**Kick-off: toolless Cat5e RJ45 keystone jack**

Installers who wire offices and homes want an unshielded Cat5e jack that they can fit to solid twisted-pair cable without a punch-down tool. It goes into wall plates and patch panels, in dry rooms at -10 to +60 °C. We plan for 1,000,000 a year at a factory cost below 0.80 US dollars.

**It must fit**
- Keystone openings 14.7 mm wide and 19.3 high in 1.5 mm sheet; some panels in the field are 19.8 high. Face 14.5 x 16 mm. It goes in from behind, by hand, with less than 30 N.
- RJ45 plugs to IEC 60603-7: eight contacts at 1.02 mm pitch, each pressing with at least 0.98 N at 13 to 24 degrees, for 750 matings.
- Cable with a 5 to 6 mm jacket and eight wires of 22 to 26 AWG, up to 1.22 mm over the insulation.
- Neighbours at 19 mm pitch, and shallow wall boxes: no more than 38 mm from the face to the rearmost point.

**It must do**
- Connect all eight wires with no tool but a cutter, with both hands free to place them, and with no more than 100 N from the hand. The installer must be able to undo and redo the work.
- Hold a 50 N pull on the cable without loading the wire joints, and a 133 N pull on a latched plug.
- At 100 MHz, keep near-end crosstalk loss at 43 dB or more and far-end loss at 35 dB or more.
- Carry 1.5 A a path, and withstand 1000 V AC between paths for a minute.
- Use insulators of flammability class V-0.

**Our limits**
We make small moulded connectors. Our toolroom builds no mould with more than two side slides, and the assembly line has no station for screws.

# The design

Positions run from the middle of the face's lower edge: y rearward, z up, in mm.

## What the eight wires ask for

I take 15 N to push one insulated wire into a slotted fork that cuts through to the copper. Eight at once need 120 N, which is over the 100 N limit. The other loads are 133 N on the plug and 50 N on the cable.

**1. Two rows of forks.** A fork needs two stiff tines, so I make it 2.2 wide, with 0.5 to its neighbour. One row of eight would be 7 x 2.7 + 2.2 = 21.1 wide, and the pitch between jacks is 19. Two staggered rows of four, at y 21.5 and 24.3, take 11.7.

**2. Two tiers of wires.** Wires for the front row must pass the rear forks. On one level, the edge of a 1.22 wire would run 0.74 from a rear fork's middle, where the tine reaches 0.86. So the front row's wires lie at z 15.0 and the rear row's at 12.4. The rear forks end at 14.0, and the upper channels start at 14.35.

**3. A hinged cap as the lever.** A lid pressed straight down would need the full 120 N. A cap hinged at y 14.7 has the forks 8.2 behind its pivots on average, and the thumb 13.2 behind them: 120 x 8.2 / 13.2 = 75 N. The cap opens 35 degrees, until its arms land on the housing. Its two catches then rest over the cable saddle and keep it up, so both hands are free. The same catches hook under the saddle when it is shut. Their slopes let go when the lip is lifted.

**4. Clear polycarbonate for the cap.** With the cap raised, its sides show the outer wires. The label covers the view from above, so the channels are blind: the installer feels each wire stop past its fork. The channels are 1.3 in diameter at their narrow end, with 1.9 funnels.

## From wire order to plug order

**5. A circuit board between forks and springs.** One bent strip from fork to plug would save sixteen solder joints. But pair 3-6 straddles pair 4-5 in the plug, which alone leaves about 30 dB by my estimate, and bent strips give little room for correction. A 1.0 FR4 board with copper on both sides sorts the paths and carries small etched capacitors that cancel crosstalk. It lies flat under the plug cavity and the forks.

**6. Forks of tinned phosphor bronze, 0.4 thick.** The slot is 0.32 wide, for copper of 0.40 to 0.64. The wire rests 2.8 above the slot's root. Shoulders pass the push to the terminal block, not to the solder: at 100 N on the cap, 100 x 1.6 / 8 = 20 N on 0.44 mm² is 45 MPa.

## Eight springs in a 1.02 pitch

**7. Phosphor bronze, not beryllium copper.** The cost aim decides this, and it also limits the thick gold to the arms. The strip is 0.48 x 0.4. At 1.7 N, with the plug's blade about 6 behind the loop's front, stress is 1.7 x 6 / 0.0128 = 800 MPa, against 900 proof. A loop of R1.0 and a free leg add spring length.

**8. A carrier below and a comb behind.** The springs wrap round a carrier's web, which grips the rear of their legs. The block's comb holds the tips down by 3.5 degrees, so force is there as soon as a plug touches, and keeps neighbours apart. The carrier is glass-filled PBT, because its grip ends only 1.0 ahead of the nearest solder tails. The block can be polycarbonate: it grips the forks 3.9 above the board.

## Holding on to panel, plug and cable

**9. One housing with its own latch.** A steel latch spring would add a piece and a tool, so cost favours a moulded one. A fixed ramp, 1.7 high, hooks over the front of the sheet at the opening's upper edge, and a cantilever latch snaps over it at the lower one. The barb gives 1.45 on its way through a 19.3 opening. With 13.8 of length and 1.8 of thickness, strain is 1.5 x 1.8 x 1.45 / 13.8² = 2.1%, which polycarbonate takes for a few matings. The latch's seat lies at z -3.9: at -3.7 it would only touch the lower edge of a 19.8 opening, and the jack could sit loosely there.

**10. Two shoulders for the plug's tab.** They offer 2 x 1.12 x 1.05 = 2.35 mm², so 133 N presses with 57 MPa if the tab fills them.

**11. The cable saddle under the cap's lip.** Set behind the lip, its 8.4 would bring the jack to 40.1 deep, over the 38 allowed. Below the lip, the jack ends at 34.4. The installer's 2.5 cable tie binds the jacket to the saddle's neck. The neck is 4.0 deep, as 2.6 would bring it to about 72 MPa under the 50 N pull, above polycarbonate's yield of about 60.

## Making a million a year

Every piece earns its own tool.

- **Housing:** injection moulded in white PC V-0. The plug cavity has 0.5 degrees of draft and opens from 11.9 x 6.8 at the plug's stops. Slides above and below form ramp and latch. The recesses for the block's barbs open upwards, so no third slide is needed.
- **Terminal block:** moulded in white PC V-0. Two side slides form rails, barbs and hinge keyholes.
- **Cap:** moulded in clear PC V-0, parted through the pivots, with one rear slide for the channels.
- **Carrier:** moulded in PBT-GF30 V-0, parted through the web, with grooves open along the pull.
- **Springs:** stamped, bent and plated, in two lengths. Their 0.8 holes would leave only 0.22 between them in one row.
- **Forks:** stamped in a progressive die and tinned, in two lengths.
- **Board:** drilled, plated, etched and routed in panels.
- **Label:** PET film, die-cut from the roll.

We buy strip, resin, laminate and film, but no finished components.

## Assembly, without a screw

1. Push eight springs on to the carrier from the front.
2. Press eight forks into the block from above, down to their shoulders.
3. Press the carrier's pegs into the board.
4. Press the block on to the board, so that its comb takes the spring tips. Solder sixteen tails.
5. Hold the cap upright, slide its flatted pivots into the lugs from the front, and fold it shut. Stick on the label.
6. Slide this unit into the housing from behind until the barbs snap. The housing now stops the cap at 35 degrees, where its pivots can't leave the lugs.
7. Test continuity, withstand voltage and crosstalk.

## Check against the brief

- **Pitch 19, depth 38:** met; 17.0 wide and 34.4 deep.
- **Face 14.5 x 16:** met within 0.1; draft leaves it 14.4 wide at the very front.
- **Panel opening:** met at 14.7 wide, as the nose is 14.6 at the shoulders, and at 19.3 and 19.8 high, where the latch is preloaded by 0.7 and 0.2. One latch for both has its price: the barb holds only 0.75 of the sheet, and at 19.3 the latch stands at 1.5 x 1.8 x 0.7 / 13.8² = 1.0% strain, so it may creep more than one with a higher seat. That stays open: its grip after creep at 60 °C must be worked out, and the latch made longer or thinner if it goes slack.
- **Snap-in below 30 N:** to be tested; I estimate 8 to 21 N.
- **Plug contacts:** the 1.02 pitch is met. Force and angle are to be tested; I estimate 1.0 to 1.7 N at 13 to 20 degrees, so the margin over 0.98 N is thin. Curvature adds about 15% to the stress inside the loop: 920 MPa at worst, over the 900 proof. Both call for a softer arm with more preload, to narrow the spread of force. A six-position telephone plug overstrains the outer two springs; the jack isn't rated for it.
- **750 matings:** to be tested with that new arm.
- **Both hands free, no tool:** met by the raised cap and the catches.
- **Can be redone:** not shown; the catches let go, but the forks may keep a set.
- **100 N by hand:** to be tested; 75 N plus the catches' snap.
- **Insulation of 1.22, jacket of 5 to 6:** met by the 1.3 channels and the saddle's seat of R3.
- **22 to 26 AWG:** to be tested. 22 AWG spreads each tine by 0.16. If the copper doesn't give, strain is 1.5 x 0.88 x 0.16 / 2.8² = 2.7%, against 0.6% at proof. That leaves a set in the fork, so 26 AWG shouldn't follow it, nor perhaps 24. The tines must be made springier first.
- **50 N on the cable:** to be tested. The wire joints are spared, but the pull acts about 4.8 above the middle of the neck. If the neck carries all of that, 50 x 4.8 / 7.8 plus 4 is about 35 MPa, against polycarbonate's yield of about 60.
- **133 N on the plug:** to be tested; 57 MPa is close to polycarbonate's yield, and a tab with play in its 6.3 slot presses harder. The shoulders must be recalculated for the narrowest tab, and enlarged if they yield.
- **Near-end loss 43 dB:** to be tested; I estimate 44 for the worst pairs.
- **Far-end loss 35 dB:** missed, as I estimate 34. The board's capacitors and tracks must be worked out again for 35 or more before release, and then tested; the model doesn't have them. That may use up the 1 dB to spare at the near end.
- **1.5 A and 1000 V:** to be tested.
- **V-0:** not shown. The grades are V-0, but only from their listed thickness up, and the block's fins are 0.45. We must choose resins listed for our thinnest walls. The PET label insulates nothing.
- **-10 to +60 °C:** to be tested, as the preloaded latch may creep when warm.
- **Two slides, no screws:** met.
- **1,000,000 a year:** not shown; cavities and cycle times must be set.
- **0.80 dollars:** not costed, which must follow from those. Phosphor bronze, gold on the arms only and the moulded latch serve it.

design.py (build123d, millimetres) builds the pieces and their assembly, and ends with product, the parts list, where each made piece names the folder of its shop programs. Its other words: bodies: what moves as one, the first standing still; joins: how the copies of a body hold; joints: a tree, each at 0 in the pose drawn; holds_by: the pair that keeps a setting, or hand, or load; flexible: thin and springy; stops: copies that meet at the end of a range; followers: pushed along until they touch; order: each copy with the way it comes from, and how far; show: about six seconds of the product at work; stands: false if it is held, hung or bolted down; mounted: what a wall, door or bench holds; limbs: a latch, tab or flap that bends as part of its piece; yearly: how many are made in a year; spec: the ratings, loads, sizes and flows of such a product; turn: leaves its place by turning; tools: tool points with their payload.

FILE: design.py
"""Toolless Cat5e RJ45 keystone jack. Sizes run from the middle of the face's lower edge: y rearward, z up."""
from math import cos, radians, sin, tan

from build123d import *


DRAFT, PORT_DRAFT = 0.6, 0.5  # degrees; the plug cavity has the least that will strip
SLOPE = tan(radians(DRAFT))
WALL, PLAY = 1.0, 0.1

# Housing
FACE_W, FACE_H, FACE_R = 14.5, 16.0, 0.9  # keystone face
HOOK_Y, SHOULDER_Y, HOOK_W = 7.7, 9.4, 11.0  # keystone opening: a panel of 1.5 lies between hooks and shoulders
NOSE_L, BODY_L, BODY_W, CHEEK_H = 13.2, 25.2, 17.0, 10.2
COLLAR_W, COLLAR_R, NOTCH_Y, NOTCH_Z = 16.2, 1.3, 11.6, (6.5, 14.0)
RAMP_Y, RAMP_H, RIB_W, RIB_H = 4.8, 1.7, 15.6, 0.9
LEGEND_W, LEGEND_Z, LEGEND_DEPTH = 11.6, (0.9, 3.6), 0.25
LATCH_TIP, LATCH_KNEE, LATCH_BARB = (4.5, -2.2), (6.2, -4.1), -4.65
LATCH_SEAT, LATCH_ROOT, LATCH_T, LATCH_R, FOOT_W = -3.9, (22.2, -1.7), 1.8, 0.7, 14.0  # the seat preloads the latch in openings 19.3 and 19.8 high
LATCH_SWING = 7  # to the floor: in the panel it bottoms before the fixed ramp can unhook
PORT_W, PORT_H, PORT_Z, PORT_L = 11.9, 6.8, 5.4, 9.7  # RJ45 jack, IEC 60603-7, at the plug's stops
PORT_STEPS = [(6.3, 13.9), (4.06, 15.0)]  # RJ45 latch slots: width, top; a roof of 1 stays over them
CATCH_Y, STOP_Y, STOP_Z, STOP_END = 2.4, 8.6, 9.8, 10.6  # RJ45 catch and plug stops
FRONT_T, CHANNEL_W = 1.25, 10.0
SHELF_Y, SHELF_Z = 2.9, 2.6  # under the carrier's nose
NOSE_ROOM_W, LEDGE_W, TRAY_W, GROOVE_W = 12.0, 11.2, 12.9, 14.6

# Board, carrier and spring contacts
BOARD_Z, BOARD_T, BOARD_Y = 1.5, 1.0, (SHELF_Y + 2 * PLAY, 25.5)
BOARD_TOP = BOARD_Z + BOARD_T
RAIL_TOP = BOARD_TOP + 1.2
TAIL_Y, TAIL_Z, CONTACT_HOLE, BLADE_HOLE = (9.8, 11.6), 1.2, 0.8, 0.9
PEG_HOLE, CARRIER_PEG, BLOCK_PEG = 1.2, (4.55, 7.8), (5.7, 15.6)
TIGHT = 0.08  # by so much pegs and barbs are wider than their holes
PITCH, STRIP_W, STRIP_T = 1.02, 0.48, 0.4  # RJ45 contacts, IEC 60603-7
LOOP_Y, LOOP_Z, LOOP_R = 2.6, 4.1, 1.0
ARM = [(12, 3.2), (25, 5.3)]  # angle and length of two runs, so that a plug meets the second at 15 degrees with 1.0 to 1.7 N
KINK = ARM[1][0] - ARM[0][0]
LEG_Z = LOOP_Z - LOOP_R
TIP_TOP = (LOOP_Z + 2 * LOOP_R * cos(radians(ARM[0][0])) - (LOOP_R - STRIP_T / 2) * cos(radians(ARM[1][0]))
           + sum(length * sin(radians(angle)) for angle, length in ARM))
PRELOAD = 3.5  # degrees by which the comb's roof holds each arm down
CARRIER_Y, RIB_TOP, GROOVE = (1.4, 8.6), 5.3, 0.58
WEB_T, GRIP_Y = 1.0, 7.2  # ahead of the grip, leg and loop bend clear of the web
CONTACTS = [((i - 3.5) * PITCH, TAIL_Y[i % 2]) for i in range(8)]  # pins 8 to 1

# IDC contacts: the front row's wires pass over the rear row's forks
CHANNEL_PITCH, CHANNEL_D, FUNNEL_D, FUNNEL_L = 1.35, 1.3, 1.9, 0.6  # for wire of 22 to 26 AWG
ROW_Y, WIRE_Z = (21.5, 24.3), (15.0, 12.4)
BLADE_W, BLADE_T, TIP_W, STEM_W, TAIL_W, SEAT_Z = 2.2, 0.4, 1.4, 1.1, 0.6, 8.4
SLOT_W, VEE_W, VEE_DEPTH, RELIEF_D = 0.32, 1.0, 0.6, 0.45
FORK_UP, FORK_DOWN = 1.6, 2.8  # the tines' tips and root from the channel's axis
BLADES = [((i - 3.5) * CHANNEL_PITCH, ROW_Y[i % 2]) for i in range(8)]  # pins 7, 8, 3, 6, 1, 2, 5, 4

# Terminal block
BLOCK_W, BLOCK_IN, BLOCK_Y, BLOCK_TOP = 15.7, 13.4, 15.9, 16.3
DECK_Z, BACK_Y, WELL_W, SEAT_T = 11.3, 26.0, 1.0, 2.0
HINGE, OPEN = (14.7, 13.2), 35
PIVOT_D, PIVOT_FLATS, PIVOT_X, LUG_W = 2.2, 1.4, 4.2, 2.3  # the flats pass the lugs' throats only with the cap upright, which the housing then bars
FIN_T, FIN_PITCH, FIN_TIPS = 0.45, 1.7, [(18.1, 16.9), (17.5, 16.5)]  # long and short in turn
FINS = [((i - 3) * FIN_PITCH, *FIN_TIPS[i % 2]) for i in range(7)]
HUMP = [(16.3, DECK_Z), (16.35, 14.8, 1.5), (18.2, 16.3), (18.6, 16.3), (19.3, 14.8, 1.5), (19.35, DECK_Z)]  # backs the fins, which can't stand free
COMB_FOOT, COMB_HEAD, COMB_DEPTH, COMB_MOUTH = (10.6, 5.3), (9.8, 9.2), 1.05, 0.8
BARB_Y, BARB_Z, BARB_H = (18.8, 20.4), (7.2, 9.8), 0.7
SADDLE_W, SADDLE_Z, SADDLE_END, GUSSET_Z = 5.0, 10.3, 34.4, 3.7
NECK_W, NECK_T, NECK_Y, CABLE_D = 3.4, 4.0, (30.4, 33.2), 6  # for a cable tie of 2.5

# Cap and label
CAP_W, CAP_Y, CAP_END, CAP_TOP = 13.2, 16.1, 31.7, 18.2
CROWN_Y, CROWN_R, CHIN_Z, LIP_T, LIP_ROOT_Z, FIN_SLOT = 19.2, 4.5, 15.6, 1.1, 16.0, 0.7
CAP_BODY_Y, HOOD_Z, STEP, HORN_H, END_T = (19.9, 27.4), 16.55, (22.6, 13.7), 2.4, 0.5
POCKET_W, POCKET_Y = (2.15, 1.7), [((21.1, STEP[0]), (21.15, 22.1)), ((23.75, 24.75), (23.9, 24.7))]  # at mouth and roof: room for the swing
TONGUE_X, TONGUE_T, TOOTH_Z, TOOTH_H, CATCH_SWING = SADDLE_W / 2 + PLAY, 1.7, GUSSET_Z - 0.4, 0.6, 6
TONGUE_Y, TONGUE_END = BACK_Y + PLAY / 2, TOOTH_Z - 0.9
LABEL_W, LABEL_Y, LABEL_T, LABEL_R = 11.8, (20.1, 27.9), 0.1, 0.5

SIDE = Plane.YZ


def level(z):
    return Plane.XY.offset(z)


def rear(y):
    """A cross plane that looks forward."""
    return Plane.XZ.offset(-y)


def front(y):
    """A cross plane that looks rearward."""
    return Plane((0, y, 0), x_dir=(-1, 0, 0), z_dir=(0, 1, 0))


def pair(x):
    return -x, x


def both_sides(right):
    return right + [(-x, *rest) for x, *rest in reversed(right)]


def band(width, low, high, xs=(0,), r=0, grow=0):
    """Rectangles from low to high about each x, in the open sketch; grow is added all round."""
    with Locations([(x, (low + high) / 2) for x in xs]):
        size = width + 2 * grow, high - low + 2 * grow
        RectangleRounded(*size, r) if r else Rectangle(*size)


def outline(*points):
    """A closed outline in the open sketch; a third number rounds that corner."""
    face = Face(Wire.make_polygon([p[:2] for p in points]))
    for x, y, r in (p for p in points if len(p) == 3):
        face = face.fillet_2d(r, [face.vertices().sort_by_distance((x, y, 0))[0]])
    add(face if face.normal_at().Z > 0 else -face)


RECESS = TRAY_W + 2 * BARB_H, BARB_Y[0] - PLAY, BARB_Y[1] + 1.5 * PLAY


def make_housing():
    port_top, (slot_w, _), (_, roof) = PORT_Z + PORT_H, *PORT_STEPS
    (tip_y, tip_z), (root_y, root_z) = LATCH_TIP, LATCH_ROOT
    with BuildPart() as housing:
        with BuildSketch(SIDE):  # cheeks
            outline((SHOULDER_Y, -SHOULDER_Y * SLOPE), (BODY_L, -BODY_L * SLOPE), (BODY_L, CHEEK_H - 0.15), (NOTCH_Y, CHEEK_H), (SHOULDER_Y, NOTCH_Z[0], 2))
        extrude(amount=BODY_W, both=True)
        with BuildSketch(rear(BODY_L)):
            band(BODY_W, -FACE_H, FACE_H)
        extrude(amount=BODY_L, taper=DRAFT, mode=Mode.INTERSECT)
        fillet([e for e in housing.edges() if abs(e.center().X) > FACE_W / 2 and e.center().Y < BODY_L - PLAY], 0.25)
        with BuildSketch(rear(NOSE_L)):  # collar, notched to tilt into the panel
            band(COLLAR_W, NOTCH_Z[0], FACE_H + NOSE_L * SLOPE, r=COLLAR_R)
        collar = extrude(amount=NOSE_L - SHOULDER_Y, taper=DRAFT, mode=Mode.PRIVATE)
        with BuildSketch(SIDE):
            outline((SHOULDER_Y, NOTCH_Z[1]), (NOTCH_Y + 0.3, CHEEK_H - PLAY), (NOTCH_Y + 0.3, 0), (SHOULDER_Y, 0))
        add(collar - extrude(amount=BODY_W, both=True, mode=Mode.PRIVATE))
        with BuildSketch(rear(NOSE_L)):  # nose, of the keystone's width halfway to the shoulders
            band(FACE_W - SHOULDER_Y * SLOPE, 0, FACE_H, r=FACE_R, grow=NOSE_L * SLOPE)
        extrude(amount=NOSE_L, taper=DRAFT)
        fillet(housing.faces().sort_by(Axis.Y)[0].edges(), 0.3)
        with BuildSketch(rear(NOSE_L)):  # top rib
            band(RIB_W, FACE_H - WALL, FACE_H + RIB_H, r=0.2)
        extrude(amount=WALL)
        with BuildSketch(SIDE):  # fixed ramp and mounting latch
            outline((RAMP_Y, FACE_H), (HOOK_Y - 0.5, FACE_H + RAMP_H), (HOOK_Y, FACE_H + RAMP_H), (HOOK_Y, FACE_H))
            outline(LATCH_TIP, (tip_y, tip_z - 0.25), (*LATCH_KNEE, 5), (HOOK_Y - 0.25, LATCH_BARB), (HOOK_Y, LATCH_BARB), (HOOK_Y, LATCH_SEAT),
                    (root_y + LATCH_T, root_z - LATCH_T, LATCH_R + LATCH_T), (root_y + LATCH_T + 0.1, -0.7, 0.6), (root_y + LATCH_T + 0.8, 0),
                    (root_y - 0.7, 0), (root_y, -0.7, 0.6), (root_y, root_z, LATCH_R))
        extrude(amount=HOOK_W / 2, both=True)
        with BuildSketch(SIDE):  # the latch's foot, which ties it to the cheeks
            outline((root_y - 0.7, 0), (root_y + 0.1, root_z + 0.2), (root_y + LATCH_T - 0.1, root_z + 0.2), (root_y + LATCH_T + 0.8, 0))
        extrude(amount=FOOT_W / 2, both=True)
        with BuildSketch(front(0)):  # legend recess
            band(LEGEND_W, *LEGEND_Z, r=0.4)
        extrude(amount=LEGEND_DEPTH, mode=Mode.SUBTRACT)

        for top, depth in ((port_top, STOP_Y), (STOP_Z, PORT_L)):  # plug cavity
            with BuildSketch(front(0)):
                band(PORT_W, PORT_Z, top, grow=STOP_Y * tan(radians(PORT_DRAFT)))
            extrude(amount=depth, taper=PORT_DRAFT, mode=Mode.SUBTRACT)
        with BuildSketch(front(0)):
            for width, top in PORT_STEPS:
                band(width, STOP_Z, top)
        extrude(amount=CATCH_Y, mode=Mode.SUBTRACT)
        chamfer(housing.faces().sort_by(Axis.Y)[0].inner_wires().sort_by(Axis.Z)[-1].edges(), 0.15)

        for start, end, *sizes in (  # hollows from behind
                (CATCH_Y, STOP_END, slot_w, STOP_Z - WALL, roof - PLAY / 2),  # for the plug's latch
                (FRONT_T, STOP_END, 1.6, port_top + WALL, roof - 0.3, pair(5.1)),  # coring
                (PORT_L, NOSE_L, NOSE_ROOM_W + 0.3, BOARD_TOP, STOP_Z),  # for the comb
                (STOP_END, NOSE_L, NOSE_ROOM_W + 0.3, BOARD_TOP, roof),  # behind the plug's stops
                (FRONT_T, PORT_L, CHANNEL_W, SHELF_Z, PORT_Z + WALL),  # for the carrier
                (SHELF_Y, NOSE_L, NOSE_ROOM_W, BOARD_Z, RAIL_TOP + 2 * PLAY),  # for its rails and the board
                (SHELF_Y, BODY_L, CHANNEL_W - 0.4, WALL, BOARD_TOP),  # for the contacts' tails
                (NOSE_L, BODY_L, LEDGE_W, WALL, BOARD_TOP),  # between the ledges
                (NOSE_L, BODY_L, TRAY_W, BOARD_TOP, CHEEK_H + WALL),  # for the block
                (NOSE_L, BODY_L, GROOVE_W, BOARD_Z, RAIL_TOP + 2 * PLAY)):  # for its rails and the board
            with BuildSketch(rear(end)):
                band(*sizes, grow=(end - start) * SLOPE)
            extrude(amount=end - start, taper=DRAFT, mode=Mode.SUBTRACT)
        with BuildSketch(level(BARB_Z[0] - 2 * PLAY)):  # recesses for the block's barbs
            band(*RECESS)
        extrude(amount=CHEEK_H, mode=Mode.SUBTRACT)
    return housing.part


BOARD_OUTLINE = both_sides([(NOSE_ROOM_W / 2 - 1.5 * PLAY, BOARD_Y[0]), (NOSE_ROOM_W / 2 - 1.5 * PLAY, NOSE_L + 0.3),
                            (GROOVE_W / 2 - 1.5 * PLAY, NOSE_L + 1.6), (GROOVE_W / 2 - 1.5 * PLAY, BOARD_Y[1])])


def make_board():
    with BuildPart() as board:
        with BuildSketch():
            outline(*BOARD_OUTLINE)
            for places, d in ((CONTACTS, CONTACT_HOLE), (BLADES, BLADE_HOLE), (both_sides([CARRIER_PEG, BLOCK_PEG]), PEG_HOLE)):
                with Locations(places):
                    Circle(d / 2, mode=Mode.SUBTRACT)
        extrude(amount=BOARD_T)
    return board.part


def pegs(place):  # two that are pressed into the board
    with BuildPart() as both:
        with BuildSketch(level(BOARD_TOP)):
            with Locations(both_sides([place])):
                Circle((PEG_HOLE + TIGHT) / 2)
        extrude(amount=-BOARD_T)
        chamfer(both.edges().group_by(Axis.Z)[0], 0.15)
    return both.part


def make_carrier():
    (nose, end), xs = CARRIER_Y, [x for x, _ in CONTACTS]
    rib_foot, width, low, high = SHELF_Z + PLAY, CHANNEL_W - 4 * PLAY, LOOP_Z - WEB_T / 2, LOOP_Z + WEB_T / 2
    rail_w = NOSE_ROOM_W / 2 - PLAY - 4 * PITCH + 0.1
    with BuildPart() as carrier:
        with BuildSketch(SIDE):  # ribs
            outline((nose, rib_foot, 0.5), (end, rib_foot), (end, RIB_TOP), (nose, RIB_TOP, 0.5))
        extrude(amount=width, both=True)
        with BuildSketch(level(LOOP_Z)):
            band(GROOVE, 0, PORT_L, xs)
        extrude(amount=2 * LOOP_R, taper=-DRAFT, both=True, mode=Mode.SUBTRACT)
        with BuildSketch(SIDE):  # the web that the contacts wrap round, and the grip under its rear end
            with Locations((LOOP_Y, LOOP_Z)):
                Circle(WEB_T / 2)
            outline((LOOP_Y, low), (GRIP_Y - 0.1, low), (GRIP_Y, rib_foot), (end, rib_foot), (end, high), (LOOP_Y, high))
        extrude(amount=width, both=True)
        with BuildSketch(level(LEG_Z + STRIP_T / 2)):  # grooves that grip the legs
            band(STRIP_W - 0.02, 0, PORT_L, xs)
        extrude(amount=-LOOP_R, taper=-DRAFT, mode=Mode.SUBTRACT)
        with BuildSketch(level(LOOP_Z)):  # draft from the parting line
            band(width, 0, end)
        extrude(amount=2 * LOOP_R, taper=DRAFT, both=True, mode=Mode.INTERSECT)
        with BuildSketch(level(RAIL_TOP)):  # rails
            band(rail_w, BOARD_Y[0], end - PLAY, pair(NOSE_ROOM_W / 2 - PLAY - rail_w / 2))
        extrude(amount=BOARD_TOP - RAIL_TOP, taper=DRAFT)
        add(pegs(CARRIER_PEG))
    return carrier.part


def make_contact(tail_y):
    (low, first), (steep, second) = ARM
    with BuildPart() as contact:
        with BuildLine(SIDE) as path:
            tail = Line((tail_y, TAIL_Z), (tail_y, LEG_Z - LOOP_R))
            knee = JernArc(tail @ 1, tail % 1, LOOP_R, 90)
            leg = Line(knee @ 1, (LOOP_Y, LEG_Z))
            loop = JernArc(leg @ 1, leg % 1, LOOP_R, low - 180)
            arm = PolarLine(loop @ 1, first, low)
            kink = JernArc(arm @ 1, arm % 1, LOOP_R, KINK)
            PolarLine(kink @ 1, second, steep)
        with BuildSketch(Plane((0, tail_y, TAIL_Z))):
            Rectangle(STRIP_W, STRIP_T)
        sweep(path=path.wire())
    return contact.part


def make_short_contact():
    return make_contact(TAIL_Y[0])


def make_long_contact():
    return make_contact(TAIL_Y[1])


def blade_outline(wire_z):
    stem, barb_z, top = STEM_W / 2, SEAT_Z - SEAT_T / 3, wire_z + FORK_UP
    return both_sides([(TAIL_W / 2 - 0.1, TAIL_Z), (TAIL_W / 2, TAIL_Z + 0.3), (TAIL_W / 2, BOARD_TOP + 0.3), (stem, BOARD_TOP + 0.8),
                       (stem, barb_z - 0.6), (stem + TIGHT / 2, barb_z), (stem, barb_z), (stem, SEAT_Z), (BLADE_W / 2, SEAT_Z),
                       (BLADE_W / 2, wire_z - FORK_DOWN + 0.3), (TIP_W / 2, top, 0.15), (VEE_W / 2, top), (SLOT_W / 2, top - VEE_DEPTH)])


def make_fork(wire_z):  # its barbs hold it upright in the block, and its shoulders bear on the block's seat
    with BuildPart() as blade:
        with BuildSketch(Plane.XZ):  # the V leads the wire into the slot, whose edges cut its insulation
            outline(*blade_outline(wire_z))
            with Locations((0, wire_z - FORK_DOWN)):
                Circle(RELIEF_D / 2, mode=Mode.SUBTRACT)
                Rectangle(SLOT_W, FORK_DOWN + FORK_UP, align=(Align.CENTER, Align.MIN), mode=Mode.SUBTRACT)
        extrude(amount=BLADE_T / 2, both=True)
    return blade.part


def make_blade():
    return make_fork(WIRE_Z[0])


def make_short_blade():
    return make_fork(WIRE_Z[1])


def lugs(outer_x):  # two, with keyholes that open forward for the cap's pivots
    (y, z), r, nose = HINGE, (PIVOT_D + PLAY) / 2, NOSE_L + 3 * PLAY
    with BuildPart() as right:
        with BuildSketch(level(DECK_Z)):
            band(LUG_W, nose, HUMP[2][0], [outer_x - LUG_W / 2])
        extrude(amount=z + r + WALL + PLAY - DECK_Z, taper=DRAFT)
        chamfer(right.edges().group_by(Axis.Z)[-1].sort_by(Axis.Y)[0], 0.4)
        with BuildSketch(SIDE.offset(PIVOT_X - PLAY)):
            with Locations(HINGE):
                Circle(r)
                Rectangle(PIVOT_D, PIVOT_FLATS + PLAY, align=(Align.MAX, Align.CENTER))
        extrude(amount=LUG_W, mode=Mode.SUBTRACT)
    return [right.part, right.part.mirror(SIDE)]


def saddle():  # the cable is tied on its neck; the cap's catches hook under its gusset, or rest on its top
    (neck_y, head_y), root, half = NECK_Y, BACK_Y - 0.3, SADDLE_W / 2
    with BuildPart() as part:
        with BuildSketch(level(SADDLE_Z)):
            outline(*both_sides([(half, root), (half, neck_y), (NECK_W / 2, neck_y, 0.3), (NECK_W / 2, head_y, 0.3), (half, head_y), (half, SADDLE_END, 0.5)]))
        extrude(amount=GUSSET_Z - SADDLE_Z, taper=DRAFT)
        with BuildSketch(SIDE):
            outline((CAP_BODY_Y[1], GUSSET_Z), (neck_y, SADDLE_Z - NECK_T), (SADDLE_END, SADDLE_Z - NECK_T), (SADDLE_END, GUSSET_Z))
        extrude(amount=half, both=True, mode=Mode.SUBTRACT)
        with BuildSketch(level(GUSSET_Z)):
            band(SADDLE_W - 2.2 * WALL, BACK_Y, neck_y - WALL)
        extrude(amount=SADDLE_Z - GUSSET_Z - 1.5 * WALL, taper=DRAFT, mode=Mode.SUBTRACT)
        with BuildSketch(rear(SADDLE_END)):
            with Locations((0, SADDLE_Z + CABLE_D / 2 - 0.3)):
                Circle(CABLE_D / 2)
        extrude(amount=SADDLE_END - CAP_BODY_Y[1], mode=Mode.SUBTRACT)
    return part.part

def make_block():
    start, wall = NOSE_L + PLAY, WALL + PLAY
    (foot_y, foot_z), (head_y, head_z) = COMB_FOOT, COMB_HEAD
    side, comb_w, hump_x = TRAY_W / 2 - PLAY, NOSE_ROOM_W - 2 * PLAY, 3 * FIN_PITCH + FIN_T / 2
    rail_w, stems_w = GROOVE_W / 2 - PLAY - side, 7 * CHANNEL_PITCH + STEM_W + 2 * PLAY
    with BuildPart() as block:
        with BuildSketch(SIDE):  # side walls
            outline((BLOCK_Y, CHEEK_H), (BLOCK_Y + 0.3, BLOCK_TOP - 1.5, 2), (BLOCK_Y + 1.1, BLOCK_TOP, 1), (BODY_L - 0.1, BLOCK_TOP, 0.7), (BODY_L, CHEEK_H))
        extrude(amount=BLOCK_W / 2, both=True)
        fillet([e for e in block.edges() if abs(e.center().X) > side and e.center().Z > CHEEK_H + PLAY], 0.2)
        with BuildSketch(SIDE):  # body, which stands on the board over the housing's ledges
            outline((start, BOARD_TOP), (start + 0.1, DECK_Z), (BACK_Y - 0.1, DECK_Z), (BACK_Y, BOARD_TOP))
        extrude(amount=side, both=True)
        with BuildSketch(SIDE):  # comb, whose slots find the contacts' tips, guide them and hold them down
            outline(COMB_FOOT, COMB_HEAD, (head_y + WALL, head_z), (head_y + WALL + 0.1, DECK_Z), (BLOCK_Y, DECK_Z), (BLOCK_Y, foot_z))
        extrude(amount=comb_w / 2, both=True)
        for x, _ in CONTACTS:
            with BuildSketch(Plane((x, foot_y + COMB_DEPTH, foot_z), x_dir=(1, 0, 0), z_dir=(0, -1, -0.2))):
                outline(*both_sides([(COMB_MOUTH / 2, 0), (GROOVE / 2, 0.5), (GROOVE / 2, DECK_Z)]))
            slot = extrude(amount=2 * COMB_DEPTH, mode=Mode.PRIVATE)
            add(slot.split(level(TIP_TOP), Keep.BOTTOM), mode=Mode.SUBTRACT)

        with BuildSketch(level(DECK_Z)):  # room for the cap
            band(BLOCK_IN, NOSE_L, CAP_END)
        extrude(amount=CAP_TOP - DECK_Z, taper=-DRAFT, mode=Mode.SUBTRACT)
        with BuildSketch(SIDE):  # hump
            outline(*HUMP)
        extrude(amount=hump_x, both=True)
        for x, tip_y, tip_z in FINS:  # fins, which keep the cap in line with the forks
            with BuildSketch(SIDE.offset(x)):
                outline((CAP_Y, DECK_Z), (CAP_Y + 0.05, CHIN_Z, 1), (tip_y - 0.1, tip_z), (tip_y + 0.1, tip_z), HUMP[3], (HUMP[3][0], DECK_Z))
            extrude(amount=FIN_T / 2, both=True)
        with BuildSketch(level(DECK_Z)):  # room for the cap's arms
            band(BLOCK_IN / 2 - hump_x, NOSE_L, CAP_BODY_Y[0], pair((BLOCK_IN / 2 + hump_x) / 2))
        extrude(amount=CAP_TOP - DECK_Z, taper=-DRAFT, mode=Mode.SUBTRACT)

        for top, *sizes in (  # hollows from below
                (DECK_Z - wall, comb_w - 2 * wall, foot_y + COMB_DEPTH + WALL, ROW_Y[0] - WELL_W / 2 - PLAY - wall),
                *[(SEAT_Z - SEAT_T, stems_w, y - WELL_W / 2 - PLAY, y + WELL_W / 2 + PLAY) for y in ROW_Y]):  # for the blades' stems
            with BuildSketch(level(BOARD_TOP)):
                band(*sizes)
            extrude(amount=top - BOARD_TOP, taper=DRAFT, mode=Mode.SUBTRACT)
        with BuildSketch(level(SEAT_Z)):  # wells, in which the forks spring
            for y in ROW_Y:
                band(2 * side + PLAY, y - WELL_W / 2, y + WELL_W / 2)
        extrude(amount=DECK_Z - SEAT_Z, taper=-DRAFT, mode=Mode.SUBTRACT)
        with BuildSketch(level(SEAT_Z)):  # slots that grip the stems
            with Locations(BLADES):
                Rectangle(STEM_W, BLADE_T)
        extrude(amount=-SEAT_T, mode=Mode.SUBTRACT)

        for way in pair(1):
            with BuildSketch(level(BARB_Z[0])):  # barbs
                outline(*[(way * x, y) for x, y in ((side, BARB_Y[0]), (side + BARB_H, BARB_Y[1] - 0.3), (side + BARB_H, BARB_Y[1]), (side, BARB_Y[1]))])
            extrude(amount=BARB_Z[1] - BARB_Z[0])
            with BuildSketch(level(BOARD_TOP)):  # rails, with a lead-in
                outline(*[(way * x, y) for x, y in ((side, start + 0.2), (side + rail_w, start + 1.6), (side + rail_w, BOARD_Y[1]), (side, BOARD_Y[1]))])
            extrude(amount=RAIL_TOP - BOARD_TOP)
        add([pegs(BLOCK_PEG), saddle(), *lugs(hump_x)])
    return block.part


HOOD = [(NOSE_L, 0), (NOSE_L, HOOD_Z), (CAP_Y + 0.05, HOOD_Z), (CAP_Y, CHIN_Z), (CAP_Y + WALL, CHIN_Z),
        (HUMP[2][0], HOOD_Z), (CAP_BODY_Y[0], HOOD_Z), (CAP_BODY_Y[0], 0)]


def channels():  # blind, so that they stop the wires past the forks; each has a funnel
    (body_y, rear_y), r = CAP_BODY_Y, CHANNEL_D / 2
    with BuildPart() as all_eight:
        for i, (x, _) in enumerate(BLADES):
            z, end = WIRE_Z[i % 2], (body_y, STEP[0])[i % 2] + END_T
            with BuildSketch(Plane((x, 0, z))):
                outline((0, end), (r, end), (r + (rear_y - end) * SLOPE, rear_y - FUNNEL_L), (FUNNEL_D / 2, rear_y), (0, rear_y))
            revolve(axis=Axis((x, 0, z), (0, 1, 0)))
    return all_eight.solids()


def pockets():  # for the forks
    with BuildPart() as all_eight:
        for i, (x, _) in enumerate(BLADES):
            for z, width, span in zip(((STEP[1], DECK_Z)[i % 2], WIRE_Z[i % 2] + FORK_UP + 1.5 * PLAY), POCKET_W, POCKET_Y[i % 2]):
                with BuildSketch(level(z)):
                    band(width, *span, [x])
            loft()
    return all_eight.solids()


def make_cap():
    (body_y, rear_y), lip_z, knuckle_r = CAP_BODY_Y, CAP_TOP - LIP_T, HINGE[0] - NOSE_L
    horn = Vector(HINGE) + Vector(-knuckle_r, HORN_H).rotate(Axis.Z, -OPEN)  # lands on the housing when the cap is up
    arm_x = 3 * FIN_PITCH + FIN_SLOT / 2
    with BuildPart() as cap:
        with BuildSketch(SIDE):
            with BuildLine():
                nose = RadiusArc((CAP_Y, CHIN_Z), (CROWN_Y, CAP_TOP), CROWN_R)
                knuckle = CenterArc(HINGE, knuckle_r - PLAY, -95, -85 - OPEN)
                Polyline(nose @ 1, (CAP_END, CAP_TOP), (CAP_END, lip_z), (rear_y, LIP_ROOT_Z), (rear_y, DECK_Z), (body_y, DECK_Z), knuckle @ 0)
                Polyline(knuckle @ 1, horn, nose @ 0)
            make_face()
            fillet(vertices().sort_by_distance(nose @ 0)[0], 0.8)
        extrude(amount=CAP_W / 2, both=True)
        with BuildSketch(level(HINGE[1])):  # draft from the parting line
            band(CAP_W, 0, CAP_END, r=0.7)
        extrude(amount=CAP_TOP, taper=DRAFT, both=True, mode=Mode.INTERSECT)
        fillet(cap.edges().group_by(Axis.Z)[-1].sort_by(Axis.Y)[1:], 0.2)
        with BuildSketch(SIDE):  # hood over the block's hump
            outline(*HOOD)
        extrude(amount=3 * FIN_PITCH, both=True, mode=Mode.SUBTRACT)
        for x, tip_y, tip_z in FINS:  # slots for the fins, which run on under the hood
            for y, top in ((tip_y, CAP_TOP), (body_y, tip_z + 0.15)):
                with BuildSketch(level(DECK_Z)):
                    band(FIN_SLOT, NOSE_L, y, [x])
                extrude(amount=top - DECK_Z, taper=DRAFT, mode=Mode.SUBTRACT)
        with BuildSketch(level(DECK_Z)):  # step over the front row, between the arms
            band(2 * arm_x, NOSE_L, STEP[0])
            band(BLADE_W + 2 * PLAY, ROW_Y[0] - 0.6, STEP[0], [x for x, _ in BLADES[0::2]])
        extrude(amount=STEP[1] - DECK_Z, mode=Mode.SUBTRACT)
        add([*channels(), *pockets()], mode=Mode.SUBTRACT)
        for way in pair(1):  # pivots
            with BuildSketch(SIDE.offset(way * PIVOT_X)):
                with Locations(HINGE):
                    Circle(PIVOT_D / 2)
                    Rectangle(PIVOT_FLATS, PIVOT_D, mode=Mode.INTERSECT)
            extrude(amount=way * (arm_x + PLAY - PIVOT_X))
        for x, _ in BLADES:  # shallow grooves under the lip mark the wires' lanes, and run out at its root
            with BuildSketch(SIDE.offset(x)):
                outline((rear_y, LIP_ROOT_Z), (CAP_END - 1.3, lip_z - 0.05), (CAP_END, lip_z), (CAP_END, LIP_ROOT_Z))
            extrude(amount=CHANNEL_D / 3, both=True, mode=Mode.SUBTRACT)
        for way in pair(1):  # catches, sloped both ways: pressing the lip shuts the cap, and lifting it opens it
            with BuildSketch(rear(rear_y)):
                outline(*[(way * x, *rest) for x, *rest in (
                    (TONGUE_X - 0.5, DECK_Z), (TONGUE_X, DECK_Z - 0.5, 1), (TONGUE_X, TOOTH_Z + 0.5), (TONGUE_X - TOOTH_H, TOOTH_Z), (TONGUE_X - TOOTH_H, TOOTH_Z - 0.15),
                    (TONGUE_X, TONGUE_END), (TONGUE_X + TONGUE_T - 0.3, TONGUE_END), (TONGUE_X + TONGUE_T, DECK_Z - 0.5, 1), (TONGUE_X + TONGUE_T + 0.5, DECK_Z))])
            catch = extrude(amount=rear_y - BACK_Y, mode=Mode.PRIVATE)
            add(catch.split(Plane((0, TONGUE_Y, DECK_Z), z_dir=(0, 1, SLOPE))))
    return cap.part


def make_label():
    with BuildPart() as label:
        with BuildSketch():
            band(LABEL_W, *LABEL_Y, r=LABEL_R)
        extrude(amount=LABEL_T)
    return label.part


LIFT = -LATCH_BARB
PIVOT = [0, HINGE[0], HINGE[1] + LIFT]

if __name__ == "__main__":
    short, long, blade, short_blade = make_short_contact(), make_long_contact(), make_blade(), make_short_blade()
    assembly = Compound(children=[
        Location((0, 0, LIFT)) * make_housing(),  # Housing-1
        Location((0, 0, LIFT + BOARD_Z)) * make_board(),  # Board-1
        Location((0, 0, LIFT)) * make_carrier(),  # Contact carrier-1
        *[Location((x, 0, LIFT)) * short for x, _ in CONTACTS[0::2]],  # Short spring contact
        *[Location((x, 0, LIFT)) * long for x, _ in CONTACTS[1::2]],  # Long spring contact
        *[Location((x, y, LIFT)) * blade for x, y in BLADES[0::2]],  # IDC contact
        *[Location((x, y, LIFT)) * short_blade for x, y in BLADES[1::2]],  # Short IDC contact
        Location((0, 0, LIFT)) * make_block(),  # Terminal block-1
        Location((0, 0, LIFT)) * make_cap(),  # Cap-1
        Location((0, 0, LIFT + CAP_TOP)) * make_label(),  # Label-1
    ])

shorts, longs = ([f"{kind} spring contact-{i}" for i in range(1, 5)] for kind in ("Short", "Long"))
blades = [f"{kind}-{i}" for kind in ("IDC contact", "Short IDC contact") for i in range(1, 5)]
catches = {"left catch": -1, "right catch": 1}
product = {
    "name": "Toolless Cat5e RJ45 keystone jack",
    "yearly": 1000000,
    "pieces": {
        "Housing": {"folder": "housing", "material": "PC V0", "finish": "white plastic"},
        "Board": {"folder": "board", "material": "FR4", "finish": "black plastic"},
        "Contact carrier": {"folder": "carrier", "material": "PBT-GF30 V0", "finish": "#f3ecd8 plastic"},
        # Springs are of C52400 with a proof stress of 900 MPa, forks of C52100 with 700: the grade's name can't say so
        "Short spring contact": {"folder": "short_contact", "material": "phosphor bronze", "finish": "gold", "flexible": True},
        "Long spring contact": {"folder": "long_contact", "material": "phosphor bronze", "finish": "gold", "flexible": True},
        "IDC contact": {"folder": "blade", "material": "phosphor bronze", "finish": "tin"},
        "Short IDC contact": {"folder": "short_blade", "material": "phosphor bronze", "finish": "tin"},
        "Terminal block": {"folder": "block", "material": "PC V0", "finish": "white plastic"},
        "Cap": {"folder": "cap", "material": "PC V0", "finish": "clear"},
        "Label": {"folder": "label", "material": "PET", "finish": "white plastic"}},
    "bodies": {"jack": ["Housing-1"], "cap": ["Cap-1", "Label-1"]},
    "joins": [*[[name, "Board-1", "solder"] for name in shorts + longs + blades], *[[name, "Terminal block-1", "press"] for name in blades],
              ["Contact carrier-1", "Board-1", "press"], ["Terminal block-1", "Board-1", "press"],
              ["Terminal block-1", "Housing-1", "snap"], ["Cap-1", "Terminal block-1", "snap"], ["Label-1", "Cap-1", "glue"]],
    "joints": [{"name": "cap", "type": "hinge", "on": "jack", "moves": "cap", "at": PIVOT, "axis": [1, 0, 0],
                "range": [0, OPEN], "holds_by": ["Cap-1", "Terminal block-1"]}],  # the catches hold it shut, and raised
    "stops": [{"joint": "cap", "at": 0, "between": ["Cap-1", "Terminal block-1"]}, {"joint": "cap", "at": OPEN, "between": ["Cap-1", "Housing-1"]}],
    "limbs": [
        *[{"name": name, "of": "Cap-1", "box": [[min(0, way * CAP_W), BACK_Y, TONGUE_END - 1], [max(0, way * CAP_W), CAP_END, DECK_Z - PLAY]],
           "at": [way * (TONGUE_X + TONGUE_T / 2), CAP_BODY_Y[1], DECK_Z + LIFT], "axis": [0, -way, 0], "range": [0, CATCH_SWING]} for name, way in catches.items()],
        {"name": "latch", "of": "Housing-1", "box": [[-HOOK_W, 0, LATCH_BARB - 1], [HOOK_W, LATCH_ROOT[0] - LATCH_R, -1]],
         "at": [0, LATCH_ROOT[0] - LATCH_R, LATCH_ROOT[1] - LATCH_T / 2 + LIFT], "axis": [-1, 0, 0], "range": [0, LATCH_SWING]}],
    "followers": [{"joint": name, "between": [name, "Terminal block-1"], "toward": -1} for name in catches],
    "order": [
        {"group": "contact set", "steps": [
            {"put": ["Contact carrier-1"]},
            {"put": shorts + longs, "from": [0, -1, 0], "travel": 12}]},
        {"group": "fork set", "steps": [
            {"put": ["Terminal block-1"]},
            {"put": blades, "from": [0, 0, 1], "travel": 18}]},
        {"group": "insert", "steps": [
            {"put": ["Board-1"]},
            {"put": ["@contact set"], "from": [0, 0, 1], "travel": 5},
            {"put": ["@fork set"], "from": [0, 0, 1], "travel": 10},  # then all sixteen tails are soldered
            {"put": ["Cap-1"], "turn": {"at": PIVOT, "axis": [1, 0, 0], "angle": 90}, "from": [0, -1, 0], "travel": 20},
            {"put": ["Label-1"], "from": [0, 0, 1], "travel": 5}]},
        {"put": ["Housing-1"]},
        {"put": ["@insert"], "from": [0, 1, 0], "travel": 26}],
    "show": [{"move": {"cap": OPEN}, "seconds": 2}, {"move": {"cap": 0}, "seconds": 2},
             {"move": {"latch": LATCH_SWING}, "seconds": 1}, {"move": {"latch": 0}, "seconds": 1}],
    "stands": False, "mounted": ["Housing-1"],
    "spec": {"mates": [["Housing-1", "RJ45 jack"], ["Housing-1", "keystone jack"]],
             "swap": {"pull": [0, 1, 0], "grip": "Housing-1", "release": "latch", "tools": False},
             "size": [BODY_W, SADDLE_END, LIFT + CAP_TOP + LABEL_T], "grams": 7, "volts": 57,
             "loads": [{"on": "Cap-1", "newtons": 100, "way": [0, 0, -1], "at": [0, LABEL_Y[1], LIFT + CAP_TOP]},  # the thumb
                       {"on": "Terminal block-1", "newtons": 50, "way": [0, 1, 0], "at": [0, NECK_Y[1], LIFT + SADDLE_Z - WALL]},  # a pull on the tied cable
                       {"on": "Housing-1", "newtons": 133, "way": [0, -1, 0], "at": [2.6, CATCH_Y, LIFT + PORT_STEPS[0][1] + 0.5]}],  # a pull on the plug
             "amps": {name: 1.5 for name in (shorts[0], longs[0], blades[0], blades[4])}},
}
